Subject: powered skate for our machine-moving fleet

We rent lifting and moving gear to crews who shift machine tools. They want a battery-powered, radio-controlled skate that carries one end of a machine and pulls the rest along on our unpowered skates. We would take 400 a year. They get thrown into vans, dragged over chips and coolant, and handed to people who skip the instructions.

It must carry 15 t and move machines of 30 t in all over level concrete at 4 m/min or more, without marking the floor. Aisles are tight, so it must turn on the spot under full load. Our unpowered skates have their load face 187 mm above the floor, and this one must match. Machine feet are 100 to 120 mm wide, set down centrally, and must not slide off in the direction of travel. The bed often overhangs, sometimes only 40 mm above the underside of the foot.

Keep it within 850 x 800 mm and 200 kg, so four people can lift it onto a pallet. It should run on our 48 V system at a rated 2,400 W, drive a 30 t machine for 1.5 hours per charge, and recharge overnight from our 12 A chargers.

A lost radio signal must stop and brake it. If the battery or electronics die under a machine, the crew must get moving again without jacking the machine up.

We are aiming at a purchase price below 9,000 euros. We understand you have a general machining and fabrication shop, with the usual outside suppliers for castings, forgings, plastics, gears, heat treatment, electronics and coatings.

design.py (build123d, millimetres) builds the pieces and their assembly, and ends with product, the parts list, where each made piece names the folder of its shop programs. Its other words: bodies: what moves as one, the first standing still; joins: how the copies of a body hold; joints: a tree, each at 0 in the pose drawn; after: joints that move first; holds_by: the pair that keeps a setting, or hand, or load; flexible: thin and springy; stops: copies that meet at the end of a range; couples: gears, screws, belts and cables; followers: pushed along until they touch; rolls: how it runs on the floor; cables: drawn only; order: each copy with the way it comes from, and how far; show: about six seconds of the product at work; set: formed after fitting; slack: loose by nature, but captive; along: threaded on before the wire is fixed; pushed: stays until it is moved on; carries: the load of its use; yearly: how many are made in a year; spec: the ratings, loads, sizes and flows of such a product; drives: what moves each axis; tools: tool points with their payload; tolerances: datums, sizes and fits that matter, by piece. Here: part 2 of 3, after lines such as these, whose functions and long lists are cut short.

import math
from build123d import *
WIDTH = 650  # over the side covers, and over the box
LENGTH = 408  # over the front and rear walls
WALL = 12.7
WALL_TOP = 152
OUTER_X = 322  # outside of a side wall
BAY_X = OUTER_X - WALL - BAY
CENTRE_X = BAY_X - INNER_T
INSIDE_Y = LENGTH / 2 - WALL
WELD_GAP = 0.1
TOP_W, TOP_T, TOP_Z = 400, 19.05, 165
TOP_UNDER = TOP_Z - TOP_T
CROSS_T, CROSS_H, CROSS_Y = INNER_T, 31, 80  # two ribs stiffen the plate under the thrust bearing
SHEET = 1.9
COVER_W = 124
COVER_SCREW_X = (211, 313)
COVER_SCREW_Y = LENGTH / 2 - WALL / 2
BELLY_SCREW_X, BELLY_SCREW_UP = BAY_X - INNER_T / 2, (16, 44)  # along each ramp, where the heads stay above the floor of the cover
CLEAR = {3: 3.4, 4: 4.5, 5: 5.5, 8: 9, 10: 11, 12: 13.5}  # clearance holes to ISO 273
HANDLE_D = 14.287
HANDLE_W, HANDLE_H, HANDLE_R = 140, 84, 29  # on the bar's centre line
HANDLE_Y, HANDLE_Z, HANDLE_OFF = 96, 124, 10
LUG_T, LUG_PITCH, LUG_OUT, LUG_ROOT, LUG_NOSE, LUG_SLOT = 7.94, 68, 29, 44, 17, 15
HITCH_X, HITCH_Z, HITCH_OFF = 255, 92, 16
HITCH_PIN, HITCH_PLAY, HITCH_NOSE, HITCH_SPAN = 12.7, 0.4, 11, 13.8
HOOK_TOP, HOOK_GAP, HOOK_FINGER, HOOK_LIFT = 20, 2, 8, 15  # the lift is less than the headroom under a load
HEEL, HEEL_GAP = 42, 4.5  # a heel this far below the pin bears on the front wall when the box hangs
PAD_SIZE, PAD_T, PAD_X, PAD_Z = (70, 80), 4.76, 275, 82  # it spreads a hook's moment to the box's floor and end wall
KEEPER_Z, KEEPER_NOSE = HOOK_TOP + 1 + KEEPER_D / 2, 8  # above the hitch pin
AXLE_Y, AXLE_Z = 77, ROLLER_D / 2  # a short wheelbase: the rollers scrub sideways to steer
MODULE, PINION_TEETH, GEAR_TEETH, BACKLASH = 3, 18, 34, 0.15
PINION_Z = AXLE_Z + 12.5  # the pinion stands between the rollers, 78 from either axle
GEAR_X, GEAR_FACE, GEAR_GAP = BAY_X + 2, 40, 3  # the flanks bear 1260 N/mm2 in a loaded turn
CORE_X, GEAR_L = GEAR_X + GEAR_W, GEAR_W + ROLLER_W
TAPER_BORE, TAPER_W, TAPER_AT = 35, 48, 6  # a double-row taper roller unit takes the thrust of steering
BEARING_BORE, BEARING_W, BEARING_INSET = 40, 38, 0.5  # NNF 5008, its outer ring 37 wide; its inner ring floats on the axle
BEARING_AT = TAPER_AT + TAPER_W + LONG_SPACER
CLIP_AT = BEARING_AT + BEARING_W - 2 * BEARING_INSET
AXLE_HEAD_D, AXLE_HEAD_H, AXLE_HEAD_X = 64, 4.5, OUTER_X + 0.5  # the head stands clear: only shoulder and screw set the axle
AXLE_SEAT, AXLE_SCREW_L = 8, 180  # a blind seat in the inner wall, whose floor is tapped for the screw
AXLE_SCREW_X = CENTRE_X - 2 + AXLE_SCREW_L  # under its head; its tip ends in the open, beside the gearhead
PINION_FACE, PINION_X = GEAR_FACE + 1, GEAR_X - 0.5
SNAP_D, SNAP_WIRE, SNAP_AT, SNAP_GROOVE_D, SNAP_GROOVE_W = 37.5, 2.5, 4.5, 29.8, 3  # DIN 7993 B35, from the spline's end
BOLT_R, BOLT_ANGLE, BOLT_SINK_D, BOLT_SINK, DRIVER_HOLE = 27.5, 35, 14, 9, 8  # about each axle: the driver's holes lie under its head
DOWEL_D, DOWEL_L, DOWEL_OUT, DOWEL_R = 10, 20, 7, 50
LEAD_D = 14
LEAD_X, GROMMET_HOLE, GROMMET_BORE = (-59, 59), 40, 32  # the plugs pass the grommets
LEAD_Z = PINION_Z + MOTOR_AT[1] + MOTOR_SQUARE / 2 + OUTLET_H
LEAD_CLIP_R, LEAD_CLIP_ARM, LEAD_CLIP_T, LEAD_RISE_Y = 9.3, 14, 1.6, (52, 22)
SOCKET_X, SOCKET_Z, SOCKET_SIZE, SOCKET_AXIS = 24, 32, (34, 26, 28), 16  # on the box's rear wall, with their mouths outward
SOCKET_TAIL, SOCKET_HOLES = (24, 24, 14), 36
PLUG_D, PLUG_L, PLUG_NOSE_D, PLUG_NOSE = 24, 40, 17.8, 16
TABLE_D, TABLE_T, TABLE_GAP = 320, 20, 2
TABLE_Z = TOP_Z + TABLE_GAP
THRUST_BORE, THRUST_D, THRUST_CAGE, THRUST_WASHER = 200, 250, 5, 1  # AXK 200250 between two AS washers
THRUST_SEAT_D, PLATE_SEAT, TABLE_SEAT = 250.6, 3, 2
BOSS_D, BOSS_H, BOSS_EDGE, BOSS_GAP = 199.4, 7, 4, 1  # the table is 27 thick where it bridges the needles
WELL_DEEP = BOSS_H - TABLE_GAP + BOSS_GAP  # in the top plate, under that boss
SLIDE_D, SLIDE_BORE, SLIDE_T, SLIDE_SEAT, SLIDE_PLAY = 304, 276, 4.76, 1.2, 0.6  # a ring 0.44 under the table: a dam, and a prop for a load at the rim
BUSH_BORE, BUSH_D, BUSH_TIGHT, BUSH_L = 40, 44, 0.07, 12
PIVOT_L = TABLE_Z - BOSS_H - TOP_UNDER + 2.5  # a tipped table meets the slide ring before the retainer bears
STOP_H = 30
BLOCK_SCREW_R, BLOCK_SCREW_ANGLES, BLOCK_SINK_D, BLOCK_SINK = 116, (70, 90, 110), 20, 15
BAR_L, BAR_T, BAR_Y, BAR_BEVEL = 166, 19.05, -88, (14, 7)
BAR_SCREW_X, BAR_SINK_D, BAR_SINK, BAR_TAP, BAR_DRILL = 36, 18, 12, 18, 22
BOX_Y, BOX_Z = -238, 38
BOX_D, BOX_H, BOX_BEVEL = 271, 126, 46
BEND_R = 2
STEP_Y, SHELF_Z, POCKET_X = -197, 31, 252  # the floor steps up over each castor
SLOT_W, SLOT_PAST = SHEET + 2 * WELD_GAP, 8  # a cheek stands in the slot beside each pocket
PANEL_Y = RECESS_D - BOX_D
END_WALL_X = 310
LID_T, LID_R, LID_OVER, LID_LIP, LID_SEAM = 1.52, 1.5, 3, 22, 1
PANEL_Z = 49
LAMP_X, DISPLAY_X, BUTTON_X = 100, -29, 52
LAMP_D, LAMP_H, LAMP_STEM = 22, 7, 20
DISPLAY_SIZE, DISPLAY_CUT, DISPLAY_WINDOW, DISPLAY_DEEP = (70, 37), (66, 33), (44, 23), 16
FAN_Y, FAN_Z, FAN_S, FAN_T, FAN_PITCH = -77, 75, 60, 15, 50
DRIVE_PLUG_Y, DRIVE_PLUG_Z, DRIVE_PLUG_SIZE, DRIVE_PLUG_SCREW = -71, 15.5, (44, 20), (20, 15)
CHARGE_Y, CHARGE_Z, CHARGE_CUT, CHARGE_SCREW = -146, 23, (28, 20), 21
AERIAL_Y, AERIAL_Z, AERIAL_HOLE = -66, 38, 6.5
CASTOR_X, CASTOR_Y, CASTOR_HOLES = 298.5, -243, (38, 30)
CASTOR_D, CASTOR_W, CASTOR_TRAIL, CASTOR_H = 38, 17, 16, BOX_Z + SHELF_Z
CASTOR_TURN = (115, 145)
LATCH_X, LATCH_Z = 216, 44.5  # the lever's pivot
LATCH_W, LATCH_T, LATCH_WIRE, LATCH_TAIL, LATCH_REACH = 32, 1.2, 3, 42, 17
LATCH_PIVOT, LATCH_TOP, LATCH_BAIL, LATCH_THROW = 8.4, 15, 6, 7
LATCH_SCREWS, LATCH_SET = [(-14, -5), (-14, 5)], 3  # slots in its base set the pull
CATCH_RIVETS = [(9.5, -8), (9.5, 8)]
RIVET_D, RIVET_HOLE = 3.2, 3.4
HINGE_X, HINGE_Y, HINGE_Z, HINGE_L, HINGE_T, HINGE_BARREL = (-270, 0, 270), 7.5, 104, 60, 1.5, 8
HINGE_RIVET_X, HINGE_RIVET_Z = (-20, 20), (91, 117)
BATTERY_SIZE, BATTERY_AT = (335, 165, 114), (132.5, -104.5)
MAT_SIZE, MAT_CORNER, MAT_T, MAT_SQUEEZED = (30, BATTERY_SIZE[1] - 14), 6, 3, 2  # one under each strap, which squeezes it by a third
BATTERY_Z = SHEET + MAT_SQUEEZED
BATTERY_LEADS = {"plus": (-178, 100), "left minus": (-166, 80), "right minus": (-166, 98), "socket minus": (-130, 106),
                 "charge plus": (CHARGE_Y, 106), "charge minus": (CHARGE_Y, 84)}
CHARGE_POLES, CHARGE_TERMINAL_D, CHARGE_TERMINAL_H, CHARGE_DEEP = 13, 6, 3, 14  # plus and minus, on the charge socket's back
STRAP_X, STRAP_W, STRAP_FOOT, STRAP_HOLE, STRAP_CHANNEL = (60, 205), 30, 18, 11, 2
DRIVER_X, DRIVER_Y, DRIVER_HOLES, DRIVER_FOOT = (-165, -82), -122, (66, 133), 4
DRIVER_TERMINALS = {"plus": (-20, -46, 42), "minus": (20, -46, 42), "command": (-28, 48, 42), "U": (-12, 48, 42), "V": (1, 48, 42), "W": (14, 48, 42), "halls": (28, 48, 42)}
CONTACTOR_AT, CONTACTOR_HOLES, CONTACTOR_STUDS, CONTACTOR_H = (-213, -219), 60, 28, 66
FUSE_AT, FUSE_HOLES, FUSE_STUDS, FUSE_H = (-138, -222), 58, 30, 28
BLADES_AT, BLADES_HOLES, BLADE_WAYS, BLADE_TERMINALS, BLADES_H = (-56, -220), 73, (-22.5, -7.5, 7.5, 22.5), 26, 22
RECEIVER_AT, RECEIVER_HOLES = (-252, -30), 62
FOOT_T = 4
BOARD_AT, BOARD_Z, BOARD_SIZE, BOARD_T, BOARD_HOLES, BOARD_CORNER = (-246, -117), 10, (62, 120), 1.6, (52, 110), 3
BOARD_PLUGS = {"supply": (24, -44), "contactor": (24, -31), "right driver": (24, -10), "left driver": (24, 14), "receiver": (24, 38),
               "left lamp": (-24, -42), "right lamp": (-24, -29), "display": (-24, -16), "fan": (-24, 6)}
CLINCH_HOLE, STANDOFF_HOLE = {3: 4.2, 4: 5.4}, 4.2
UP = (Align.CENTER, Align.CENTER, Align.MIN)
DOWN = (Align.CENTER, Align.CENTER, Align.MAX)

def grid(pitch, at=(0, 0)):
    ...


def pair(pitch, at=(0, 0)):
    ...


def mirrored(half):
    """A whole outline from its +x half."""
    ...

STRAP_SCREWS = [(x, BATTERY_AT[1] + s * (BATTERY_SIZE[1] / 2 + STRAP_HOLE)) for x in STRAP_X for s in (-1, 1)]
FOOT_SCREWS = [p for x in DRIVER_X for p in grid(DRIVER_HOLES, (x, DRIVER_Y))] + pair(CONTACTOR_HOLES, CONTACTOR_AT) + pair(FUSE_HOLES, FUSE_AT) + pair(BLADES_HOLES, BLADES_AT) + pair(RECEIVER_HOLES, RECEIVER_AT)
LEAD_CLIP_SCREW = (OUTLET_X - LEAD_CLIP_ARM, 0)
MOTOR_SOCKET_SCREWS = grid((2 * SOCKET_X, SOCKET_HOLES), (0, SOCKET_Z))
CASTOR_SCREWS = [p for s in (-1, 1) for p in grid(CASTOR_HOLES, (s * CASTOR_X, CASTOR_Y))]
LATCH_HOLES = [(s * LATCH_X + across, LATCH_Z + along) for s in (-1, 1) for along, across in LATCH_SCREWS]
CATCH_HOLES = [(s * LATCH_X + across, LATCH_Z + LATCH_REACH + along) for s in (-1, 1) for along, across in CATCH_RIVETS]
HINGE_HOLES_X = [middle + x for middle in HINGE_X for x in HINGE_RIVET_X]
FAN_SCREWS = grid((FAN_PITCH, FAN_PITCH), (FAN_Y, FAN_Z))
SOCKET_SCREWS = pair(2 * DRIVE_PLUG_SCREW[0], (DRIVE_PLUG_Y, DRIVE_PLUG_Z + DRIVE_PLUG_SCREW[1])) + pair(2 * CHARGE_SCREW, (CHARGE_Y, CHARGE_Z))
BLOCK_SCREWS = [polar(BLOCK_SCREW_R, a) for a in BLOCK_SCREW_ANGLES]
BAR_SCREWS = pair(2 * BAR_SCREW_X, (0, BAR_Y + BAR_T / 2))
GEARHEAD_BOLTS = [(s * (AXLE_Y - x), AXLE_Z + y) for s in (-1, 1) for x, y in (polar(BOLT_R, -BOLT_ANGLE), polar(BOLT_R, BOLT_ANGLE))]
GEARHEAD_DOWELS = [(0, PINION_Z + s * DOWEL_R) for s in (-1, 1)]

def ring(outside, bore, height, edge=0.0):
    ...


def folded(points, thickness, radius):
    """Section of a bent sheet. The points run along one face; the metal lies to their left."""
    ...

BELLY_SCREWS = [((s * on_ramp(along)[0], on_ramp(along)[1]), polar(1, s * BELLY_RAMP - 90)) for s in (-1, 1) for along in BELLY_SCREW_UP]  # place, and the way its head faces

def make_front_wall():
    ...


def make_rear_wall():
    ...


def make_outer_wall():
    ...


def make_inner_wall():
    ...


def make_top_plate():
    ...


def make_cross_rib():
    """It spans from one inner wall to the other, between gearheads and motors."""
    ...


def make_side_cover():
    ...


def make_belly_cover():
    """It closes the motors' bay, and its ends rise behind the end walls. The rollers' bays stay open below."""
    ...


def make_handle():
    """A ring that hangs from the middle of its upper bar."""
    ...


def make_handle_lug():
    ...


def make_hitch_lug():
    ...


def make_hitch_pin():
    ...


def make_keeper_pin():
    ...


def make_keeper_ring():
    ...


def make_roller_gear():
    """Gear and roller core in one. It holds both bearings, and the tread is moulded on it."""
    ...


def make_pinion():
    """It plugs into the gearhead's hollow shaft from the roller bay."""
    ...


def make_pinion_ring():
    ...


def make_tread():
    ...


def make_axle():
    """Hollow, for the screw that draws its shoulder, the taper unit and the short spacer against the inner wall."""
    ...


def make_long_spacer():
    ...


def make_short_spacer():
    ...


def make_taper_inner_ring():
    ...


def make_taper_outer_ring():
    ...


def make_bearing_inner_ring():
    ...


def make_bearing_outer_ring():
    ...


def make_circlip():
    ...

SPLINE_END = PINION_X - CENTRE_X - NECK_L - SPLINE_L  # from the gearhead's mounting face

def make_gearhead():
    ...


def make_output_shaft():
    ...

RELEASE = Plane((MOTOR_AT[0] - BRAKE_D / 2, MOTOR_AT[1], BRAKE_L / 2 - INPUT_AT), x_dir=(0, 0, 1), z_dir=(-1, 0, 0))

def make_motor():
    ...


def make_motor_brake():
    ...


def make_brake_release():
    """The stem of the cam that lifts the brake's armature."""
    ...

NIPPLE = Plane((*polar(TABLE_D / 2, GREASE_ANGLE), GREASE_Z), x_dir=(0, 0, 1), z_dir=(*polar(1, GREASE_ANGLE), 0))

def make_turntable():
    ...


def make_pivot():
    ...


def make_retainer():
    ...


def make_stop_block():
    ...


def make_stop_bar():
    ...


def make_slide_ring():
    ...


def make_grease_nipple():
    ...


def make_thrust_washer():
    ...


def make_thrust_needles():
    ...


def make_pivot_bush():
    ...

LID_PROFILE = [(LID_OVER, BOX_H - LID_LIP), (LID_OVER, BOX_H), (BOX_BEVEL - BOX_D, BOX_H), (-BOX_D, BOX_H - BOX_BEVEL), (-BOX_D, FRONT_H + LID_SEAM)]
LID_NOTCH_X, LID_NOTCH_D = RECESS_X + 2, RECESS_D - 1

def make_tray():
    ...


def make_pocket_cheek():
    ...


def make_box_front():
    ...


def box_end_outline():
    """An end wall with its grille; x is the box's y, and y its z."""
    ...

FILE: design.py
def make_fan_end_wall():
    with BuildPart() as wall:
        with BuildSketch():
            add(box_end_outline())
            with Locations(*FAN_SCREWS, *SOCKET_SCREWS):
                Circle(CLEAR[3] / 2, mode=Mode.SUBTRACT)
            with Locations((DRIVE_PLUG_Y, DRIVE_PLUG_Z)):
                Rectangle(DRIVE_PLUG_SIZE[0] + 0.6, DRIVE_PLUG_SIZE[1] + 0.6, mode=Mode.SUBTRACT)
            with Locations((CHARGE_Y, CHARGE_Z)):
                RectangleRounded(CHARGE_CUT[0] + 0.6, CHARGE_CUT[1] + 0.6, 2, mode=Mode.SUBTRACT)
            with Locations((AERIAL_Y, AERIAL_Z)):
                Circle(AERIAL_HOLE / 2, mode=Mode.SUBTRACT)
        extrude(amount=SHEET)
    return wall.part


def make_vent_end_wall():
    with BuildPart() as wall:
        extrude(box_end_outline(), amount=SHEET)
    return wall.part


def make_box_hook():
    """About the hitch pin, with x toward the chassis. The pin comes in between finger and heel."""
    root, slot = BOX_Y + PAD_T + LENGTH / 2 + HITCH_OFF, HITCH_PIN + HITCH_PLAY
    nose, heel, mouth = HITCH_OFF - HOOK_GAP, HITCH_OFF - HEEL_GAP, -HOOK_LIFT - slot / 2 - 2
    with BuildPart() as hook:
        with BuildSketch() as outline:
            Polygon((root, -HEEL), (heel, -HEEL), (heel, mouth), (-slot / 2, mouth), (-slot / 2, -HOOK_FINGER), (nose, -HOOK_FINGER), (nose, HOOK_TOP), (root, HOOK_TOP), align=None)
            with Locations((0, -(HOOK_FINGER + HITCH_PLAY) / 2)):
                SlotCenterToCenter(HOOK_FINGER, slot, rotation=90, mode=Mode.SUBTRACT)
            fillet(outline.vertices().sort_by_distance((-slot / 2, mouth))[0], 4)
            chamfer(outline.vertices().sort_by_distance((slot / 2, -HOOK_FINGER))[0], 2)
        extrude(amount=LUG_T)
    return hook.part


def make_hook_pad():
    with BuildPart() as pad:
        with BuildSketch():
            RectangleRounded(*PAD_SIZE, 4)
        extrude(amount=PAD_T)
    return pad.part


def make_lid():
    with BuildPart() as lid:
        with BuildSketch(Plane.YZ):
            add(folded(LID_PROFILE, LID_T, LID_R))
        extrude(amount=WIDTH / 2, both=True)
        fold = BOX_H - BOX_BEVEL
        with Locations((0, -BOX_D, fold)):
            Box(2 * LID_NOTCH_X, 4 * LID_T, BOX_H, align=DOWN, mode=Mode.SUBTRACT)
        with BuildSketch(Plane((0, -BOX_D, fold), x_dir=(1, 0, 0), z_dir=(0, -1, 1))):  # the notch over the panel
            Polygon(*mirrored([(LID_NOTCH_X, -5), (LID_NOTCH_X, 2), (LID_NOTCH_X - LID_NOTCH_D, LID_NOTCH_D * math.sqrt(2))]), align=None)
        extrude(amount=4 * LID_T, both=True, mode=Mode.SUBTRACT)
        for y, spots in ((-BOX_D, CATCH_HOLES), (LID_OVER, [(x, HINGE_RIVET_Z[1]) for x in HINGE_HOLES_X])):
            with BuildSketch(Plane.XZ.offset(-y)):
                with Locations(*spots):
                    Circle(RIVET_HOLE / 2)
            extrude(amount=LID_T, both=True, mode=Mode.SUBTRACT)
    return lid.part


STRAP_HALF, STRAP_H = BATTERY_SIZE[1] / 2, MAT_SQUEEZED + BATTERY_SIZE[2] - STRAP_CHANNEL
STRAP_PROFILE = [(-STRAP_HALF - STRAP_FOOT, 0), (-STRAP_HALF - WELD_GAP, 0), (-STRAP_HALF - WELD_GAP, STRAP_H),
                 (STRAP_HALF + WELD_GAP, STRAP_H), (STRAP_HALF + WELD_GAP, 0), (STRAP_HALF + STRAP_FOOT, 0)]


def make_battery_strap():
    with BuildPart() as strap:
        with BuildSketch(Plane.YZ):
            add(folded(STRAP_PROFILE, SHEET, BEND_R))
        extrude(amount=STRAP_W / 2, both=True)
        with Locations((0, STRAP_HALF + STRAP_HOLE), (0, -STRAP_HALF - STRAP_HOLE)):
            Hole(CLEAR[4] / 2)
    return strap.part


def make_battery_mat():
    with BuildPart() as mat:
        with BuildSketch():
            RectangleRounded(*MAT_SIZE, MAT_CORNER)
        extrude(amount=MAT_T)
    return mat.part


def make_control_board():
    with BuildPart() as board:
        with BuildSketch():
            RectangleRounded(*BOARD_SIZE, BOARD_CORNER)
            with GridLocations(*BOARD_HOLES, 2, 2):
                Circle(1.6, mode=Mode.SUBTRACT)
        extrude(amount=BOARD_T)
    return board.part


# ================= Bought units in and on the box =================

def make_battery():
    with BuildPart() as pack:
        Box(*BATTERY_SIZE, align=UP)
        fillet(pack.edges(), 6)
        with Locations(*[(x - BATTERY_AT[0], 0, BATTERY_SIZE[2]) for x in STRAP_X]):
            Box(STRAP_W + 0.6, BATTERY_SIZE[1], 2 * STRAP_CHANNEL, mode=Mode.SUBTRACT)  # channels for the straps
        with Locations(*[Plane((-BATTERY_SIZE[0] / 2, y - BATTERY_AT[1], z - BATTERY_Z), z_dir=(-1, 0, 0)) for y, z in BATTERY_LEADS.values()]):
            Cylinder(4.5, 5, align=UP)  # lead outlets
    return pack.part


def make_motor_driver():
    with BuildPart() as driver:
        Box(80, 143, DRIVER_FOOT, align=UP)
        Box(80, 122, 36, align=UP)
        with Locations(*[(0, y, 36) for y in range(-32, 33, 8)]):
            Box(80, 2.5, 10, align=UP)  # fins, along the fan's air
        with Locations(*DRIVER_TERMINALS.values()):
            Box(11, 12, 6, align=DOWN)  # screw terminals, and keyed plugs for the signals
        with GridLocations(*DRIVER_HOLES, 2, 2):
            Hole(CLEAR[4] / 2)
    return driver.part


def footed(pitch, width):
    """The flange that a small unit is screwed down by."""
    with BuildPart() as foot:
        with BuildSketch():
            RectangleRounded(pitch + 11, width, 3)
            with Locations(*pair(pitch)):
                Circle(CLEAR[4] / 2, mode=Mode.SUBTRACT)
        extrude(amount=FOOT_T)
    return foot.part


def make_contactor():
    with BuildPart() as contactor:
        with BuildSketch():
            RectangleRounded(46, 40, 8)
        extrude(amount=CONTACTOR_H - 10)
        add(footed(CONTACTOR_HOLES, 22))
        with Locations(*pair(CONTACTOR_STUDS)):
            Cylinder(6, CONTACTOR_H, align=UP)  # main studs with their ring terminals
    return contactor.part


def make_fuse():
    with BuildPart() as fuse:
        add(footed(FUSE_HOLES, 22))
        Box(46, 22, FUSE_H - 10, align=UP)
        with Locations(*pair(FUSE_STUDS)):
            Cylinder(5, FUSE_H, align=UP)
    return fuse.part


def make_blade_fuses():
    with BuildPart() as block:
        add(footed(BLADES_HOLES, 22))
        Box(59, 36, BLADES_H - 6, align=UP)
        with Locations(*[(x, 0) for x in BLADE_WAYS]):
            Box(5, 19, BLADES_H + 4, align=UP)  # the four fuses
            with GridLocations(0, BLADE_TERMINALS, 1, 2):
                Cylinder(3, BLADES_H, align=UP)
        with Locations((BLADE_WAYS[0], -BLADE_TERMINALS / 2)):
            Box(BLADE_WAYS[1] - BLADE_WAYS[0], 5, BLADES_H - 4, align=(Align.MIN, Align.CENTER, Align.MIN))  # a link bar feeds the first way from the second
    return block.part


def make_cable_clip():
    """From its screw; the loop lies along +x."""
    with BuildPart() as clip:
        with BuildSketch(Plane.XZ):
            Polygon((-6, 0), (LEAD_CLIP_ARM, 0), (LEAD_CLIP_ARM, LEAD_CLIP_T), (-6, LEAD_CLIP_T), align=None)
            with Locations((LEAD_CLIP_ARM, LEAD_CLIP_R)):
                Circle(LEAD_CLIP_R)
                Circle(LEAD_D / 2, mode=Mode.SUBTRACT)
        extrude(amount=6, both=True)
        Hole(CLEAR[5] / 2)
    return clip.part


def plug_nose(play):
    """Along -z, with its key and the bead that latches it."""
    with BuildPart() as nose:
        Cylinder(PLUG_NOSE_D / 2 + play, PLUG_NOSE + play, align=DOWN)
        with Locations((0, 0, -4)):
            Cylinder(PLUG_NOSE_D / 2 + 0.5 + play, 1.5 + 2 * play)
        with Locations((PLUG_NOSE_D / 2, 0)):
            Box(3 + 2 * play, 3 + 2 * play, PLUG_NOSE, align=DOWN)
    return nose.part


SOCKET_MOUTH = Plane((SOCKET_SIZE[0] / 2, 0, SOCKET_AXIS), x_dir=(0, 0, 1), z_dir=(1, 0, 0))


def make_motor_socket():
    with BuildPart() as socket:
        Box(*SOCKET_SIZE, align=UP)
        fillet(socket.edges().filter_by(Axis.X).group_by(Axis.Z)[-1], 6)
        with BuildSketch():
            RectangleRounded(SOCKET_SIZE[0], SOCKET_HOLES + 10, 3)
            with GridLocations(0, SOCKET_HOLES, 1, 2):
                Circle(CLEAR[3] / 2, mode=Mode.SUBTRACT)
        extrude(amount=2.5)
        Box(*SOCKET_TAIL, align=DOWN)
        with Locations(SOCKET_MOUTH):
            add(plug_nose(0.1), mode=Mode.SUBTRACT)
    return socket.part


def make_motor_plug():
    with BuildPart() as plug:
        Cylinder(PLUG_D / 2, PLUG_L, align=UP)
        chamfer(plug.edges().group_by(Axis.Z)[-1], 3)
        add(plug_nose(0))
    return plug.part


def make_receiver():
    with BuildPart() as receiver:
        with BuildSketch():
            RectangleRounded(48, 34, 3)
        extrude(amount=20)
        add(footed(RECEIVER_HOLES, 20))
    return receiver.part


def make_aerial():
    with BuildPart() as aerial:
        Cylinder(6.5, 2, align=UP)
        fillet(aerial.edges().group_by(Axis.Z)[-1], 1.2)
        Cylinder(3, 9, align=DOWN)
    return aerial.part


def make_drive_socket():
    wide, high = DRIVE_PLUG_SIZE
    with BuildPart() as socket:
        with BuildSketch():
            RectangleRounded(wide + 6, high + 5, 2)
            with Locations(*pair(2 * DRIVE_PLUG_SCREW[0], (0, DRIVE_PLUG_SCREW[1]))):
                RectangleRounded(10, 9, 3)  # ears
                Circle(CLEAR[3] / 2, mode=Mode.SUBTRACT)
        extrude(amount=3)
        with BuildSketch(Plane.XY.offset(-12)):
            RectangleRounded(wide, high, 1.5)
        extrude(amount=27)
        with Locations(*[(x, y, 15) for x, y in pair(19)]):
            Box(14, 14, 24, mode=Mode.SUBTRACT)  # the two mouths
        with Locations(*[(x, y, 3) for x, y in pair(19, (0, -3))]):
            Box(8, 2.5, 9, align=UP)  # a contact in each
        with Locations(*[(x, y, 3) for x, y in pair(wide - 12, (0, high / 2))]):
            Box(1.5, 2.4, 12, align=UP)  # ribs on its top
    return socket.part


def make_charge_socket():
    with BuildPart() as socket:
        with BuildSketch() as flange:
            Polygon(*mirrored([(14, -16), (31, 0), (14, 16)]), align=None)
            fillet(flange.vertices(), 6)
            with Locations(*pair(2 * CHARGE_SCREW)):
                Circle(CLEAR[3] / 2, mode=Mode.SUBTRACT)
        extrude(amount=3)
        with BuildSketch(Plane.XY.offset(3)):
            RectangleRounded(32, 28, 6)  # the sprung cap
        extrude(amount=5)
        fillet(socket.edges().group_by(Axis.Z)[-1], 2)
        with Locations(*[(x, y, 4) for x, y in pair(24, (0, 15))]):
            Cylinder(3.5, 5, rotation=(0, 90, 0))  # its hinge
        with BuildSketch():
            RectangleRounded(*CHARGE_CUT, 2)
        extrude(amount=-CHARGE_DEEP)
        with Locations(*[(x, y, -CHARGE_DEEP) for x, y in pair(CHARGE_POLES)]):
            Cylinder(CHARGE_TERMINAL_D / 2, CHARGE_TERMINAL_H, align=DOWN)  # a shrouded crimp terminal for each pole
    return socket.part


def make_display():
    with BuildPart() as display:
        with BuildSketch():
            RectangleRounded(*DISPLAY_SIZE, 4)
            Rectangle(*DISPLAY_WINDOW, mode=Mode.SUBTRACT)
        extrude(amount=2)
        Box(DISPLAY_WINDOW[0] + 4, DISPLAY_WINDOW[1] + 4, 1.2, align=UP, mode=Mode.SUBTRACT)  # takes the glass
        Box(*DISPLAY_CUT, DISPLAY_DEEP, align=DOWN)
        with BuildSketch(Plane.XZ):  # two barbs on springy walls snap behind the panel
            Polygon(*mirrored([(DISPLAY_CUT[0] / 2, -SHEET - 5), (DISPLAY_CUT[0] / 2 + 0.7, -SHEET - 0.25)]), align=None)
        extrude(amount=5, both=True)
    return display.part


def make_display_glass():
    with BuildPart() as glass:
        Box(DISPLAY_WINDOW[0] + 4, DISPLAY_WINDOW[1] + 4, 1.2, align=UP)
    return glass.part


def make_lamp_body():
    with BuildPart() as lamp:
        Cylinder(LAMP_D / 2, LAMP_H, align=UP)
        chamfer(lamp.edges().group_by(Axis.Z)[-1], 0.8)
        with Locations((0, 0, LAMP_H)):
            Hole(LAMP_D / 2 - 2, 3)
        with Locations((0, 0, LAMP_H - 3)):
            Cylinder(LAMP_D / 2 - 1.2, 1.5, align=UP, mode=Mode.SUBTRACT)  # takes the lens's rim
        Cylinder(5, LAMP_STEM, align=DOWN)
    return lamp.part


def make_lamp_lens():
    r = LAMP_D / 2 - 2
    with BuildPart() as lens:
        with BuildSketch(Plane.XZ):
            with BuildLine():
                Polyline((0, LAMP_H + 3), (0, LAMP_H - 3), (r + 0.8, LAMP_H - 3), (r + 0.8, LAMP_H - 1.5), (r, LAMP_H - 1.5), (r, LAMP_H))
                TangentArc((0, LAMP_H + 3), (r, LAMP_H), tangent=(1, 0))
            make_face()
        revolve(axis=Axis.Z)
    return lens.part


def make_button_body():
    with BuildPart() as body:
        Cylinder(12.5, 2.2, align=UP)
        chamfer(body.edges().group_by(Axis.Z)[-1], 0.8)
        Cylinder(11, 16, align=DOWN)
        Cylinder(10, 30, align=DOWN)
        with Locations(*[(x, y, -30) for x, y in pair(11)]):
            Box(0.5, 2.8, 7, align=DOWN)
        with Locations((0, 0, 2.2)):
            Hole(8.6, 5.5)
    return body.part


def make_button_cap():
    with BuildPart() as cap:
        with Locations((0, 0, -0.3)):
            Cylinder(8.5, 2.8, align=UP)
        fillet(cap.edges().group_by(Axis.Z)[-1], 0.25)
    return cap.part


def make_fan_frame():
    with BuildPart() as frame:
        with BuildSketch():
            RectangleRounded(FAN_S, FAN_S, 4)
            Circle(FAN_S / 2 - 1.5, mode=Mode.SUBTRACT)
            with GridLocations(FAN_PITCH, FAN_PITCH, 2, 2):
                Circle(CLEAR[3] / 2, mode=Mode.SUBTRACT)
        extrude(amount=FAN_T)
        with BuildSketch():
            Circle(14.5)
            with PolarLocations(21, 4, start_angle=45):
                Rectangle(17, 3)
        extrude(amount=2.4)
        Cylinder(1.5, FAN_T - 3, align=UP)
    return frame.part


def make_fan_rotor():
    with BuildPart() as rotor:
        with Locations((0, 0, 2.6)):
            Cylinder(14.5, FAN_T - 3, align=UP)
            Cylinder(1.55, FAN_T - 5.5, align=UP, mode=Mode.SUBTRACT)
        with Locations((0, 0, FAN_T / 2 + 1)):
            with PolarLocations(20, 7):
                Box(13.6, 14, 1, rotation=(42, 0, 0))
    return rotor.part


def make_castor_plate():
    with BuildPart() as plate:
        with BuildSketch():
            RectangleRounded(CASTOR_HOLES[0] + 12, CASTOR_HOLES[1] + 12, 5)
            with GridLocations(*CASTOR_HOLES, 2, 2):
                Circle(CLEAR[4] / 2, mode=Mode.SUBTRACT)
        extrude(amount=-2)
        with Locations((0, 0, -2)):
            Cone(14, 11, 4, align=DOWN)  # upper ball race
            Cylinder(4, 10.2, align=DOWN)  # king pin
        with Locations((0, 0, -12.2)):
            Cone(4, 5.8, 1.8, align=DOWN)
    return plate.part

def make_castor_fork():
    top, axle, inside = -10, CASTOR_D / 2 - CASTOR_H, CASTOR_W + 3
    with BuildPart() as fork:
        with BuildSketch(Plane.YZ):
            with Locations((0, top - CASTOR_H)):
                RectangleRounded(inside + 4, 2 * CASTOR_H, 4)
                RectangleRounded(inside, 2 * CASTOR_H - 4, 2, mode=Mode.SUBTRACT)
        extrude(amount=CASTOR_D, both=True)
        with BuildSketch(Plane.XZ):
            Polygon((-CASTOR_TRAIL - 6, axle), (-CASTOR_TRAIL + 5.4, axle - 2.6), (14, top - 10), (14, top), (-15, top), align=None)
            with Locations((-CASTOR_TRAIL, axle)):
                Circle(6.2)
        extrude(amount=CASTOR_D, both=True, mode=Mode.INTERSECT)
        with Locations((0, 0, top)):
            Cone(15, 14, 3.9, align=UP)  # lower ball race
            Cylinder(4.1, 10, mode=Mode.SUBTRACT)
        with Locations((-CASTOR_TRAIL, 0, axle)):
            Cylinder(2.5, inside + 4, rotation=(90, 0, 0))
        with Locations(*[(-CASTOR_TRAIL, s * (inside / 2 + 2.6), axle) for s in (-1, 1)]):
            Cylinder(4, 1.4, rotation=(90, 0, 0))  # the axle's rivet heads
    return fork.part


def make_castor_wheel():
    with BuildPart() as wheel:
        with Locations(Location((-CASTOR_TRAIL, 0, CASTOR_D / 2 - CASTOR_H), (90, 0, 0))):
            Cylinder(CASTOR_D / 2, CASTOR_W)
            fillet(wheel.edges().filter_by(GeomType.CIRCLE), 3)
            with Locations((0, 0, -CASTOR_W / 2), (0, 0, CASTOR_W / 2)):
                Cylinder(CASTOR_D / 2 - 6, 1.2, mode=Mode.SUBTRACT)
                Cylinder(CASTOR_D / 2 - 8, 7, mode=Mode.SUBTRACT)
            Cylinder(6, CASTOR_W + 2.6)
            Hole(2.6)
    return wheel.part


LEVER_W = LATCH_W - 2 * LATCH_WIRE - 1


def make_latch_base():
    wide, ear = LEVER_W - 2 * LATCH_T - 0.3, LATCH_TOP - LATCH_PIVOT - LATCH_T - 0.3
    with BuildPart() as base:
        with BuildSketch(Plane.XZ):
            with Locations((0, LATCH_PIVOT)):
                Circle(ear)
            Rectangle(2 * ear, LATCH_PIVOT, align=(Align.CENTER, Align.MIN))
        extrude(amount=wide / 2, both=True)
        Box(3 * ear, wide - 2 * LATCH_T, 2 * LATCH_TOP, align=UP, mode=Mode.SUBTRACT)
        with BuildSketch():
            with Locations((ear, 0)):
                Rectangle(ear + 20, wide, align=(Align.MAX, Align.CENTER))
            with Locations(*LATCH_SCREWS):
                SlotCenterToCenter(LATCH_SET, CLEAR[3], mode=Mode.SUBTRACT)
        extrude(amount=LATCH_T)
        with Locations((0, 0, LATCH_PIVOT)):
            Cylinder(1.5, LEVER_W + 0.6, rotation=(90, 0, 0))
    return base.part


def make_latch_lever():
    with BuildPart() as lever:
        with BuildSketch(Plane.XZ):
            with Locations((0, LATCH_PIVOT)):
                Circle(LATCH_TOP - LATCH_PIVOT)
            Polygon((0, LATCH_TOP), (-0.6 * LATCH_TAIL, LATCH_TOP), (-0.6 * LATCH_TAIL, LATCH_TOP - 5), (-16, 2), (0, 2), align=None)
        extrude(amount=LEVER_W / 2, both=True)
        with Locations((0, 0, LATCH_TOP - LATCH_T)):
            Box(2 * LATCH_TAIL, LEVER_W - 2 * LATCH_T, LATCH_TOP, align=DOWN, mode=Mode.SUBTRACT)
        with Locations((0, 0, LATCH_TOP)):
            Box(LATCH_TOP, LEVER_W - 2 * LATCH_T, LATCH_TOP, align=(Align.MIN, Align.CENTER, Align.CENTER), mode=Mode.SUBTRACT)
        with BuildSketch(Plane.XZ):  # finger tab
            Polygon((-0.6 * LATCH_TAIL, LATCH_TOP), (-LATCH_TAIL, LATCH_TOP + 2), (-LATCH_TAIL, LATCH_TOP + 2 - LATCH_T), (-0.6 * LATCH_TAIL, LATCH_TOP - LATCH_T), align=None)
        extrude(amount=LEVER_W / 2, both=True)
        fillet(lever.edges().filter_by(Axis.Z).group_by(Axis.X)[0], 3)
        with Locations((LATCH_SCREWS[0][0], 0, LATCH_TOP)):
            Box(8, LEVER_W - 2 * LATCH_T - 4, 4 * LATCH_T, mode=Mode.SUBTRACT)  # window over the screws
        with Locations((0, 0, LATCH_PIVOT), (-LATCH_THROW, 0, LATCH_PIVOT)):
            Cylinder(1.55, LATCH_W, rotation=(90, 0, 0), mode=Mode.SUBTRACT)
    return lever.part


BAIL_SPAN = (LATCH_THROW + LATCH_REACH + LATCH_WIRE / 2, LATCH_PIVOT - LATCH_BAIL)  # its bar lies lower than both pivots: past dead centre


def make_latch_bail():
    y, tip, inner = (LATCH_W - LATCH_WIRE) / 2, math.hypot(*BAIL_SPAN), LEVER_W / 2 - LATCH_T
    with BuildPart() as bail:
        with BuildLine():
            path = FilletPolyline((-LATCH_WIRE, -y), (tip, -y), (tip, y), (-LATCH_WIRE, y), radius=4)
        with BuildSketch(Plane((-LATCH_WIRE, -y, 0), z_dir=(1, 0, 0))):
            Circle(LATCH_WIRE / 2)
        sweep(path=path)
        with Locations(*[(0, s * (y + inner) / 2) for s in (-1, 1)]):
            Cylinder(LATCH_WIRE / 2 - 0.05, y - inner, rotation=(90, 0, 0))
    return bail.part


def make_latch_catch():
    top = LATCH_BAIL + 0.75 * LATCH_WIRE
    with BuildPart() as catch:
        with BuildSketch():
            with Locations((7.5, 0)):
                RectangleRounded(15, LATCH_W - 4, 2)
            with Locations(*CATCH_RIVETS):
                Circle(RIVET_HOLE / 2, mode=Mode.SUBTRACT)
        extrude(amount=LATCH_T)
        with BuildSketch(Plane.XZ):  # the hook
            add(folded([(3, 0), (-LATCH_T, 0), (-LATCH_T, top + 1.5), (1.5, top + 3.5)], -LATCH_T, 0.6 + LATCH_T))
        extrude(amount=9, both=True)
    return catch.part


def hinge_leaf(face, edge, rivet_z, barrels):
    """A leaf on the wall at y = face, out to z = edge; x runs along the pin."""
    face, edge, rivet_z = face - HINGE_Y, edge - HINGE_Z, rivet_z - HINGE_Z
    way = math.copysign(1, edge)
    near = way * (HINGE_BARREL / 2 + 1)
    with BuildPart() as leaf:
        with BuildSketch(Plane.YZ):
            Polygon((face, edge), (face, near), (face + HINGE_T, near), (face + HINGE_T, edge), align=None)
        extrude(amount=HINGE_L / 2, both=True)
        for x, length in barrels:
            with BuildSketch(Plane.YZ.offset(x)):
                Circle(HINGE_BARREL / 2)
                Polygon((face, near), (-1.5, 0), (1, way), (face + HINGE_T, near + 2 * way), (face, near + 2 * way), align=None)
            extrude(amount=length / 2, both=True)
        with Locations(*[Plane((x, face, rivet_z), z_dir=(0, 1, 0)) for x in HINGE_RIVET_X]):
            Hole(RIVET_HOLE / 2)
    return leaf.part


def make_hinge_fixed_leaf():
    with BuildPart() as leaf:
        add(hinge_leaf(0, HINGE_RIVET_Z[0] - 5.5, HINGE_RIVET_Z[0], [(s * 3 * HINGE_L / 8, HINGE_L / 4) for s in (-1, 1)]))
        Cylinder(2, HINGE_L, rotation=(0, 90, 0))
    return leaf.part


def make_hinge_moving_leaf():
    with BuildPart() as leaf:
        add(hinge_leaf(LID_OVER, HINGE_RIVET_Z[1] + 5.5, HINGE_RIVET_Z[1], [(0, HINGE_L / 2 - 0.3)]))
        Cylinder(2.02, HINGE_L, rotation=(0, 90, 0), mode=Mode.SUBTRACT)
    return leaf.part


def make_wall_grommet():
    with BuildPart() as grommet:
        with Locations((0, 0, 1.1), (0, 0, -WALL - 1.1)):
            Cylinder(GROMMET_HOLE / 2 + 3.5, 2.2)
        fillet(grommet.edges().filter_by(GeomType.CIRCLE), 0.8)
        Cylinder(GROMMET_HOLE / 2, WALL, align=DOWN)
        Hole(GROMMET_BORE / 2)
    return grommet.part


# ================= Standard fasteners =================

def screw(d, length, head, high, key, crown):
    """key: the hexagon socket, or 0 for a cross recess; crown: how far the head is rounded in from its rim."""
    with BuildPart() as part:
        with BuildSketch(Plane.XZ):
            with BuildLine():
                rim, top = (head / 2, high - min(crown, 0.85 * high)), (head / 2 - crown, high)
                Polyline(top, (0, high), (0, -length), (d / 2 - 0.4, -length), (d / 2, 0.4 - length), (d / 2, 0), (head / 2, 0), rim)
                RadiusArc(rim, top, -1.6 * crown)
            make_face()
        revolve(axis=Axis.Z)
        with BuildSketch(Plane.XY.offset(high)):
            if key:
                RegularPolygon(key / 2, 6, major_radius=False)
            else:
                Rectangle(0.5 * head, 0.2 * d)
                Rectangle(0.2 * d, 0.5 * head)
        extrude(amount=-0.55 * high, mode=Mode.SUBTRACT)
    return part.part


def cap_screw(d, length):
    head, key = {8: (13, 6), 10: (16, 8), 12: (18, 10)}[d]
    return screw(d, length, head, d, key, 0.1 * d)


def pan_screw(d, length):
    head, high = {3: (5.6, 2.4), 4: (8, 3.1)}[d]
    return screw(d, length, head, high, 0, 0.42 * d)


def nut(d, flats, high):
    with BuildPart() as part:
        with BuildSketch():
            RegularPolygon(flats / 2, 6, major_radius=False)
            Circle(d / 2, mode=Mode.SUBTRACT)
        extrude(amount=high)
    return part.part


def blind_rivet(grip):
    with BuildPart() as rivet:
        with BuildSketch(Plane.XZ):
            Polygon((1, 1.1), (1, -grip - RIVET_D), (1.75, -grip - RIVET_D), (2.3, -grip - 1.2), (2.1, -grip - 0.1), (RIVET_D / 2, -grip), (RIVET_D / 2, 0), (3.35, 0), (3.35, 0.45), (2.2, 0.95), align=None)
        revolve(axis=Axis.Z)
    return rivet.part


def make_cover_screw():
    return pan_screw(4, 10)


def make_belly_screw():
    return screw(5, 10, 9.5, 2.75, 3, 2.6)


def make_clip_screw():
    return make_belly_screw()


def make_axle_screw():
    return cap_screw(12, AXLE_SCREW_L)


def make_gearhead_bolt():
    return cap_screw(8, 25)


def make_block_screw():
    return cap_screw(10, 25)


def make_bar_screw():
    return cap_screw(10, 30)


def make_retainer_screw():
    return cap_screw(10, 20)


def make_castor_screw():
    return pan_screw(4, 10)


def make_box_screw():
    return pan_screw(4, 8)


def make_strap_screw():
    return pan_screw(4, 6)


def make_latch_screw():
    return pan_screw(3, 6)


def make_fan_screw():
    return pan_screw(3, 22)


def make_socket_screw():
    return pan_screw(3, 10)


def make_board_screw():
    return pan_screw(3, 6)


def make_small_nut():
    return nut(3, 5.5, 4)


def make_castor_nut():
    return nut(4, 7, 5)


def make_lamp_nut():
    return nut(10, 16, 5)


def make_aerial_nut():
    return nut(6, 10, 3.2)


def make_button_nut():
    return nut(22, 25, 3)


def make_dowel():
    with BuildPart() as dowel:
        Cylinder(DOWEL_D / 2, DOWEL_L, align=UP)
        chamfer(dowel.edges().filter_by(GeomType.CIRCLE), 1)
    return dowel.part


def clinched(d, outside, high):
    with BuildPart() as part:
        Cylinder(outside / 2, high, align=UP)
        Cylinder(CLINCH_HOLE[d] / 2, 0.9, align=DOWN)
        Hole(d / 2)
    return part.part


def make_clinch_nut():
    return clinched(4, 7.9, 2)


def make_latch_nut():
    return clinched(3, 6.3, 1.5)


def make_socket_nut():
    return make_latch_nut()


def make_standoff():
    return ring(STANDOFF_HOLE, 3, BOARD_Z)


def make_catch_rivet():
    return blind_rivet(LATCH_T + LID_T)


def make_tray_hinge_rivet():
    return blind_rivet(HINGE_T + SHEET)


def make_lid_hinge_rivet():
    return blind_rivet(HINGE_T + LID_T)


# ================= Places =================

def facing(origin, z_dir, x_dir):
    return Location(Plane(origin, x_dir=x_dir, z_dir=z_dir))


def to_right(x, y=0.0, z=0.0):
    return facing((x, y, z), (1, 0, 0), (0, 1, 0))


def to_left(x, y=0.0, z=0.0):
    return facing((x, y, z), (-1, 0, 0), (0, -1, 0))


def to_front(x, y, z):
    return facing((x, y, z), (0, -1, 0), (1, 0, 0))


def to_rear(x, y, z):
    return facing((x, y, z), (0, 1, 0), (-1, 0, 0))


def to_floor(x, y, z):
    return facing((x, y, z), (0, 0, -1), (1, 0, 0))


def in_mesh(y):
    """The turn at which a roller's gear meshes with the pinion."""
    way = math.degrees(math.atan2(AXLE_Z - PINION_Z, y))
    return way + 180 + (way * PINION_TEETH - 180) / GEAR_TEETH


SIDES = [Rot(0, 0, 180), Rot(0, 0, 0)]  # left, right: the same pieces, turned about the turntable's axis
ROLLER_Y = [AXLE_Y, -AXLE_Y], [-AXLE_Y, AXLE_Y]  # front, rear; as each side sees them
ROLLERS = [side * to_right(0, y, AXLE_Z) * Rot(0, 0, in_mesh(y)) for side, ys in zip(SIDES, ROLLER_Y) for y in ys]
DRIVES = [side * to_right(CENTRE_X, 0, PINION_Z) for side in SIDES]
RELEASES = [place * RELEASE.location for place in DRIVES]
HANDLE_LEAN = math.degrees(math.asin((AXLE_HEAD_X - OUTER_X + AXLE_HEAD_H + HANDLE_D / 2 + 0.05 - HANDLE_OFF) / HANDLE_H))  # it hangs against the axle's head
HANDLES = [side * to_right(OUTER_X + HANDLE_OFF, y, HANDLE_Z) for side in SIDES for y in (-HANDLE_Y, HANDLE_Y)]
HITCH_Y = -LENGTH / 2 - HITCH_OFF
KEEPERS = [facing((s * (HITCH_X + HITCH_SPAN / 2 + LUG_T), HITCH_Y, HITCH_Z + KEEPER_Z), (s, 0, 0), (0, 0, 1)) for s in (-1, 1)]
TABLE = Pos(0, 0, TABLE_Z)
BOX = Pos(0, BOX_Y, BOX_Z)
CASTORS = [BOX * Pos(s * CASTOR_X, CASTOR_Y, SHELF_Z) for s in (-1, 1)]
FORKS = [place * Rot(0, 0, turn) for place, turn in zip(CASTORS, CASTOR_TURN)]
LATCHES = [BOX * facing((s * LATCH_X, -BOX_D, LATCH_Z), (0, -1, 0), (0, 0, 1)) for s in (-1, 1)]
HINGES = [BOX * Pos(x, HINGE_Y, HINGE_Z) for x in HINGE_X]
LAMPS = [BOX * to_front(x, PANEL_Y, z) for x, z in pair(2 * LAMP_X, (0, PANEL_Z))]
BUTTON = BOX * to_front(BUTTON_X, PANEL_Y, PANEL_Z)
SOCKETS = [BOX * facing((s * SOCKET_X, 0, SOCKET_Z), (0, 1, 0), (s, 0, 0)) for s in (-1, 1)]
PLUGS = [place * SOCKET_MOUTH.location for place in SOCKETS]
FAN = BOX * to_right(SHEET - END_WALL_X, FAN_Y, FAN_Z)

if __name__ == "__main__":
    outer_wall, inner_wall, side_cover, handle, handle_lug = make_outer_wall(), make_inner_wall(), make_side_cover(), make_handle(), make_handle_lug()
    hitch_lug, hitch_pin, cover_screw, belly_screw, wall_grommet = make_hitch_lug(), make_hitch_pin(), make_cover_screw(), make_belly_screw(), make_wall_grommet()
    keeper_pin, keeper_ring, motor_socket, motor_plug = make_keeper_pin(), make_keeper_ring(), make_motor_socket(), make_motor_plug()
    tread, roller_gear, circlip, axle, axle_screw = make_tread(), make_roller_gear(), make_circlip(), make_axle(), make_axle_screw()
    inner_ring, outer_ring, taper_inner_ring, taper_outer_ring = make_bearing_inner_ring(), make_bearing_outer_ring(), make_taper_inner_ring(), make_taper_outer_ring()
    long_spacer, short_spacer, pinion, pinion_ring, dowel = make_long_spacer(), make_short_spacer(), make_pinion(), make_pinion_ring(), make_dowel()
    gearhead, motor, motor_brake, output_shaft, gearhead_bolt = make_gearhead(), make_motor(), make_motor_brake(), make_output_shaft(), make_gearhead_bolt()
    thrust_washer, block_screw, bar_screw = make_thrust_washer(), make_block_screw(), make_bar_screw()
    pocket_cheek, box_hook, hook_pad, clinch_nut, standoff = make_pocket_cheek(), make_box_hook(), make_hook_pad(), make_clinch_nut(), make_standoff()
    castor_plate, castor_fork, castor_wheel, castor_nut = make_castor_plate(), make_castor_fork(), make_castor_wheel(), make_castor_nut()
    latch_base, latch_lever, latch_bail, latch_catch = make_latch_base(), make_latch_lever(), make_latch_bail(), make_latch_catch()
    fixed_leaf, moving_leaf = make_hinge_fixed_leaf(), make_hinge_moving_leaf()
    catch_rivet, tray_hinge_rivet, lid_hinge_rivet = make_catch_rivet(), make_tray_hinge_rivet(), make_lid_hinge_rivet()
    lamp_body, lamp_lens, lamp_nut, motor_driver, battery_strap = make_lamp_body(), make_lamp_lens(), make_lamp_nut(), make_motor_driver(), make_battery_strap()
    box_screw, fan_screw, socket_screw, board_screw, small_nut = make_box_screw(), make_fan_screw(), make_socket_screw(), make_board_screw(), make_small_nut()
    castor_screw, strap_screw, latch_screw, latch_nut = make_castor_screw(), make_strap_screw(), make_latch_screw(), make_latch_nut()
    battery_mat, cross_rib, brake_release, socket_nut = make_battery_mat(), make_cross_rib(), make_brake_release(), make_socket_nut()
    assembly = Compound(children=[
        Pos(0, 0, TOP_UNDER) * make_top_plate(),  # Top plate-1
        to_front(0, -INSIDE_Y, 0) * make_front_wall(),  # Front wall-1
        to_rear(0, INSIDE_Y, 0) * make_rear_wall(),  # Rear wall-1
        *[side * to_left(BAY_X) * inner_wall for side in SIDES],  # Inner wall
        *[to_front(0, y, TOP_UNDER - CROSS_H) * cross_rib for y in (-CROSS_Y, CROSS_Y + CROSS_T)],  # Cross rib
        *[side * to_left(OUTER_X) * outer_wall for side in SIDES],  # Outer wall
        *[place * Rot(-HANDLE_LEAN, 0, 0) * handle for place in HANDLES],  # Handle
        *[place * facing((x + LUG_T / 2, 0, -HANDLE_OFF), (-1, 0, 0), (0, 0, 1)) * handle_lug for place in HANDLES for x, _ in pair(LUG_PITCH)],  # Handle lug
        *[to_left(x + LUG_T / 2, -LENGTH / 2, HITCH_Z) * hitch_lug for s in (-1, 1) for x, _ in pair(HITCH_SPAN + LUG_T, (s * HITCH_X, 0))],  # Hitch lug
        *[to_right(s * HITCH_X, HITCH_Y, HITCH_Z) * hitch_pin for s in (-1, 1)],  # Hitch pin
        *[place * keeper_pin for place in KEEPERS],  # Keeper pin
        *[place * keeper_ring for place in KEEPERS],  # Keeper ring
        *[to_front(x, -LENGTH / 2, LEAD_Z) * wall_grommet for x in LEAD_X],  # Wall grommet
        to_floor(*LEAD_CLIP_SCREW, TOP_UNDER) * make_cable_clip(),  # Cable clip-1
        to_floor(*LEAD_CLIP_SCREW, TOP_UNDER - LEAD_CLIP_T) * make_clip_screw(),  # Clip screw-1
        *[side * Pos((WIDTH - COVER_W) / 2, 0, WALL_TOP) * side_cover for side in SIDES],  # Side cover
        *[side * Pos(x, s * COVER_SCREW_Y, WALL_TOP + SHEET) * cover_screw for side in SIDES for x in COVER_SCREW_X for s in (-1, 1)],  # Cover screw
        Pos(0, 0, 0) * make_belly_cover(),  # Belly cover-1
        *[facing((s * BELLY_SCREW_X, *at), (0, *out), (1, 0, 0)) * Pos(0, 0, SHEET) * belly_screw for at, out in BELLY_SCREWS for s in (-1, 1)],  # Belly screw

        *[place * Pos(0, 0, CORE_X) * tread for place in ROLLERS],  # Tread
        *[place * Pos(0, 0, GEAR_X) * roller_gear for place in ROLLERS],  # Roller gear
        *[place * Pos(0, 0, BAY_X) * short_spacer for place in ROLLERS],  # Short spacer
        *[place * Pos(0, 0, GEAR_X + TAPER_AT) * taper_outer_ring for place in ROLLERS],  # Taper outer ring
        *[place * Pos(0, 0, GEAR_X + TAPER_AT) * taper_inner_ring for place in ROLLERS],  # Taper inner ring
        *[place * Pos(0, 0, GEAR_X + TAPER_AT + TAPER_W) * long_spacer for place in ROLLERS],  # Long spacer
        *[place * Pos(0, 0, GEAR_X + BEARING_AT) * outer_ring for place in ROLLERS],  # Bearing outer ring
        *[place * Pos(0, 0, GEAR_X + BEARING_AT - BEARING_INSET) * inner_ring for place in ROLLERS],  # Bearing inner ring
        *[place * Pos(0, 0, GEAR_X + CLIP_AT) * circlip for place in ROLLERS],  # Circlip
        *[place * Pos(0, 0, AXLE_HEAD_X) * axle for place in ROLLERS],  # Axle
        *[place * Pos(0, 0, AXLE_SCREW_X) * axle_screw for place in ROLLERS],  # Axle screw

        *[place * gearhead for place in DRIVES],  # Gearhead
        *[place * motor for place in DRIVES],  # Motor
        *[place * motor_brake for place in DRIVES],  # Motor brake
        *[place * brake_release for place in RELEASES],  # Brake release
        *[place * output_shaft for place in DRIVES],  # Output shaft
        *[side * to_right(CENTRE_X + DOWEL_OUT - DOWEL_L, y, z) * dowel for side in SIDES for y, z in GEARHEAD_DOWELS],  # Dowel
        *[side * to_right(BAY_X - BOLT_SINK, y, z) * gearhead_bolt for side in SIDES for y, z in GEARHEAD_BOLTS],  # Gearhead bolt
        *[place * Pos(0, 0, PINION_X - CENTRE_X) * pinion for place in DRIVES],  # Pinion
        *[place * Pos(0, 0, SPLINE_END + SNAP_AT) * pinion_ring for place in DRIVES],  # Pinion ring

        Pos(0, 0, TOP_UNDER + (TOP_T - WELL_DEEP - BUSH_L) / 2) * make_pivot_bush(),  # Pivot bush-1
        *[Pos(0, 0, TOP_Z - PLATE_SEAT + z) * thrust_washer for z in (0, THRUST_WASHER + THRUST_CAGE)],  # Thrust washer
        Pos(0, 0, TOP_Z - PLATE_SEAT + THRUST_WASHER + THRUST_CAGE / 2) * make_thrust_needles(),  # Thrust needles-1
        Pos(0, 0, TOP_Z - SLIDE_SEAT) * make_slide_ring(),  # Slide ring-1
        TABLE * make_turntable(),  # Turntable-1
        TABLE * NIPPLE.location * make_grease_nipple(),  # Grease nipple-1
        TABLE * Pos(0, 0, -BOSS_H) * make_pivot(),  # Pivot-1
        TABLE * Pos(0, 0, -BOSS_H - PIVOT_L - LUG_T) * make_retainer(),  # Retainer-1
        TABLE * to_floor(0, 0, -BOSS_H - PIVOT_L - LUG_T) * make_retainer_screw(),  # Retainer screw-1
        TABLE * Pos(0, 0, TABLE_T) * make_stop_block(),  # Stop block-1
        *[TABLE * Pos(x, y, TABLE_T + STOP_H - BLOCK_SINK) * block_screw for x, y in BLOCK_SCREWS],  # Block screw
        TABLE * to_front(0, BAR_Y + BAR_T, TABLE_T) * make_stop_bar(),  # Stop bar-1
        *[TABLE * to_floor(x, y, BAR_SINK - BOSS_H) * bar_screw for x, y in BAR_SCREWS],  # Bar screw

        BOX * make_tray(),  # Tray-1
        BOX * make_box_front(),  # Box front-1
        BOX * to_right(-END_WALL_X) * make_fan_end_wall(),  # Fan end wall-1
        BOX * to_right(END_WALL_X - SHEET) * make_vent_end_wall(),  # Vent end wall-1
        *[BOX * to_right(s * (POCKET_X + SLOT_W / 2) - SHEET / 2) * pocket_cheek for s in (-1, 1)],  # Pocket cheek
        *[to_rear(s * PAD_X, BOX_Y, PAD_Z) * hook_pad for s in (-1, 1)],  # Hook pad
        *[to_right(s * HITCH_X - LUG_T / 2, HITCH_Y, HITCH_Z) * box_hook for s in (-1, 1)],  # Box hook
        *[BOX * to_floor(x, y, 0) * clinch_nut for x, y in FOOT_SCREWS + STRAP_SCREWS],  # Clinch nut
        *[BOX * Pos(x, y) * standoff for x, y in grid(BOARD_HOLES, BOARD_AT)],  # Standoff
        *[BOX * to_rear(x, SHEET - BOX_D, z) * latch_nut for x, z in LATCH_HOLES],  # Latch nut
        *[place * castor_plate for place in CASTORS],  # Castor plate
        *[place * castor_fork for place in FORKS],  # Castor fork
        *[place * castor_wheel for place in FORKS],  # Castor wheel
        *[BOX * Pos(x, y, SHELF_Z + SHEET) * castor_screw for x, y in CASTOR_SCREWS],  # Castor screw
        *[BOX * to_floor(x, y, SHELF_Z - 2) * castor_nut for x, y in CASTOR_SCREWS],  # Castor nut
        FAN * make_fan_frame(),  # Fan frame-1
        FAN * make_fan_rotor(),  # Fan rotor-1
        *[BOX * to_left(-END_WALL_X, y, z) * fan_screw for y, z in FAN_SCREWS],  # Fan screw
        *[BOX * to_right(SHEET + FAN_T - END_WALL_X, y, z) * small_nut for y, z in FAN_SCREWS],  # Small nut
        BOX * to_left(-END_WALL_X, DRIVE_PLUG_Y, DRIVE_PLUG_Z) * make_drive_socket(),  # Drive socket-1
        BOX * to_left(-END_WALL_X, CHARGE_Y, CHARGE_Z) * make_charge_socket(),  # Charge socket-1
        *[BOX * to_left(-END_WALL_X - 3, y, z) * socket_screw for y, z in SOCKET_SCREWS],  # Socket screw
        *[BOX * to_right(SHEET - END_WALL_X, y, z) * small_nut for y, z in SOCKET_SCREWS],  # Small nut
        *[place * motor_socket for place in SOCKETS],  # Motor socket
        *[place * motor_plug for place in PLUGS],  # Motor plug
        *[BOX * to_rear(x, 2.5, z) * socket_screw for x, z in MOTOR_SOCKET_SCREWS],  # Socket screw
        *[BOX * to_front(x, -SHEET, z) * socket_nut for x, z in MOTOR_SOCKET_SCREWS],  # Socket nut
        BOX * to_left(-END_WALL_X, AERIAL_Y, AERIAL_Z) * make_aerial(),  # Aerial-1
        BOX * to_right(SHEET - END_WALL_X, AERIAL_Y, AERIAL_Z) * make_aerial_nut(),  # Aerial nut-1
        BOX * to_front(DISPLAY_X, PANEL_Y, PANEL_Z) * make_display(),  # Display-1
        BOX * to_front(DISPLAY_X, PANEL_Y, PANEL_Z) * make_display_glass(),  # Display glass-1
        *[place * lamp_body for place in LAMPS],  # Lamp body
        *[place * lamp_lens for place in LAMPS],  # Lamp lens
        *[place * to_floor(0, 0, -SHEET) * lamp_nut for place in LAMPS],  # Lamp nut
        BUTTON * make_button_body(),  # Button body-1
        BUTTON * make_button_cap(),  # Button cap-1
        BUTTON * to_floor(0, 0, -SHEET) * make_button_nut(),  # Button nut-1
        *[BOX * Pos(x, DRIVER_Y, SHEET) * motor_driver for x in DRIVER_X],  # Motor driver
        BOX * Pos(*CONTACTOR_AT, SHEET) * make_contactor(),  # Contactor-1
        BOX * Pos(*FUSE_AT, SHEET) * make_fuse(),  # Fuse-1
        BOX * Pos(*BLADES_AT, SHEET) * make_blade_fuses(),  # Blade fuses-1

        BOX * Pos(*RECEIVER_AT, SHEET) * make_receiver(),  # Receiver-1
        *[BOX * Pos(x, y, SHEET + FOOT_T) * box_screw for x, y in FOOT_SCREWS],  # Box screw
        BOX * Pos(*BOARD_AT, BOARD_Z) * make_control_board(),  # Control board-1
        *[BOX * Pos(x, y, BOARD_Z + BOARD_T) * board_screw for x, y in grid(BOARD_HOLES, BOARD_AT)],  # Board screw
        *[BOX * Pos(x, BATTERY_AT[1], SHEET) * battery_mat for x in STRAP_X],  # Battery mat
        BOX * Pos(*BATTERY_AT, BATTERY_Z) * make_battery(),  # Battery-1
        *[BOX * Pos(x, BATTERY_AT[1], SHEET) * battery_strap for x in STRAP_X],  # Battery strap
        *[BOX * Pos(x, y, 2 * SHEET) * strap_screw for x, y in STRAP_SCREWS],  # Strap screw
        BOX * make_lid(),  # Lid-1
        *[place * fixed_leaf for place in HINGES],  # Hinge fixed leaf
        *[place * moving_leaf for place in HINGES],  # Hinge moving leaf
        *[BOX * to_rear(x, HINGE_T, HINGE_RIVET_Z[0]) * tray_hinge_rivet for x in HINGE_HOLES_X],  # Tray hinge rivet
        *[BOX * to_rear(x, LID_OVER + HINGE_T, HINGE_RIVET_Z[1]) * lid_hinge_rivet for x in HINGE_HOLES_X],  # Lid hinge rivet
        *[place * latch_base for place in LATCHES],  # Latch base
        *[place * latch_lever for place in LATCHES],  # Latch lever
        *[place * Pos(-LATCH_THROW, 0, LATCH_PIVOT) * Rot(0, math.degrees(math.atan2(BAIL_SPAN[1], BAIL_SPAN[0])), 0) * latch_bail for place in LATCHES],  # Latch bail
        *[place * Pos(LATCH_REACH, 0, 0) * latch_catch for place in LATCHES],  # Latch catch
        *[BOX * to_front(x, -BOX_D - LATCH_T, z) * latch_screw for x, z in LATCH_HOLES],  # Latch screw
        *[BOX * to_front(x, -BOX_D - LATCH_T, z) * catch_rivet for x, z in CATCH_HOLES],  # Catch rivet
    ])


# ================= Product =================

def names(piece, first, last=None):
    return [f"{piece}-{k}" for k in (range(first, last + 1) if last else range(1, first + 1))]


def point(place, *at):
    return [round(v, 3) for v in (place * Pos(*at)).position] if at else [round(v, 3) for v in place.position]


def way(place, *along):
    return [round(v, 5) for v in (place * Pos(*along)).position - place.position]


def made(folder, material, finish, *tapped):
    return {"folder": folder, "material": material, "finish": finish, **({"threads": list(tapped)} if tapped else {})}


def unit(name, material, finish, grams, *threads):
    return {"bought": name, "material": material, "finish": finish, "grams": grams, **({"threads": list(threads)} if threads else {})}


def thread(male, d, pitch, start, end):
    return {"male": male, "d": d, "pitch": pitch, "from": [0, 0, start], "to": [0, 0, end]}


def put(copies, source, travel):
    return {"put": [copies] if isinstance(copies, str) else copies, "from": list(source), "travel": travel}


def lead(d, finish, corners, body=lambda p: "box"):
    """A cable laid along straight runs, with bends of 3.3 diameters' radius."""
    radius, corners = 3.3 * d, [Vector(*p) for p in corners]
    ways = [(b - a).normalized() for a, b in zip(corners, corners[1:])]
    stops = [(corners[0], ways[0])]
    for corner, a, b in zip(corners[1:], ways, ways[1:]):
        half = math.acos(min(a.dot(b), 1)) / 2
        if half < 0.01:
            stops.append((corner, a))
            continue
        reach = radius * math.tan(half)
        stops += [(corner - a * reach, a), (corner + (b - a).normalized() * radius * (1 / math.cos(half) - 1), (a + b).normalized()), (corner + b * reach, b)]
    stops.append((corners[-1], ways[-1]))
    return {"d": d, "finish": finish, "through": [[body(p), [round(v, 2) for v in p], [round(v, 4) for v in w]] for p, w in stops]}


def in_box(*corners):
    return [(x, y + BOX_Y, z + BOX_Z) for x, y, z in corners]


def bridge(d, finish, start, end, height, *between):
    """A lead inside the box that rises from one terminal, runs level and comes down on another."""
    return lead(d, finish, in_box(start, *[(p[0], p[1], height) for p in (start, *between, end)], end))


def landing(d, finish, start, end, *between):
    """A lead inside the box that leaves level, and comes down on a terminal from the height of its last corner."""
    return lead(d, finish, in_box(start, *between, (end[0], end[1], (between[-1] if between else start)[2]), end))


def on_driver(k, name):
    x, y, z = DRIVER_TERMINALS[name]
    return DRIVER_X[k] + x, DRIVER_Y + y, SHEET + z


def on_board(name):
    return BOARD_AT[0] + BOARD_PLUGS[name][0], BOARD_AT[1] + BOARD_PLUGS[name][1], BOARD_Z + BOARD_T


def on_battery(name):
    return (BATTERY_AT[0] - BATTERY_SIZE[0] / 2 - 5, *BATTERY_LEADS[name])
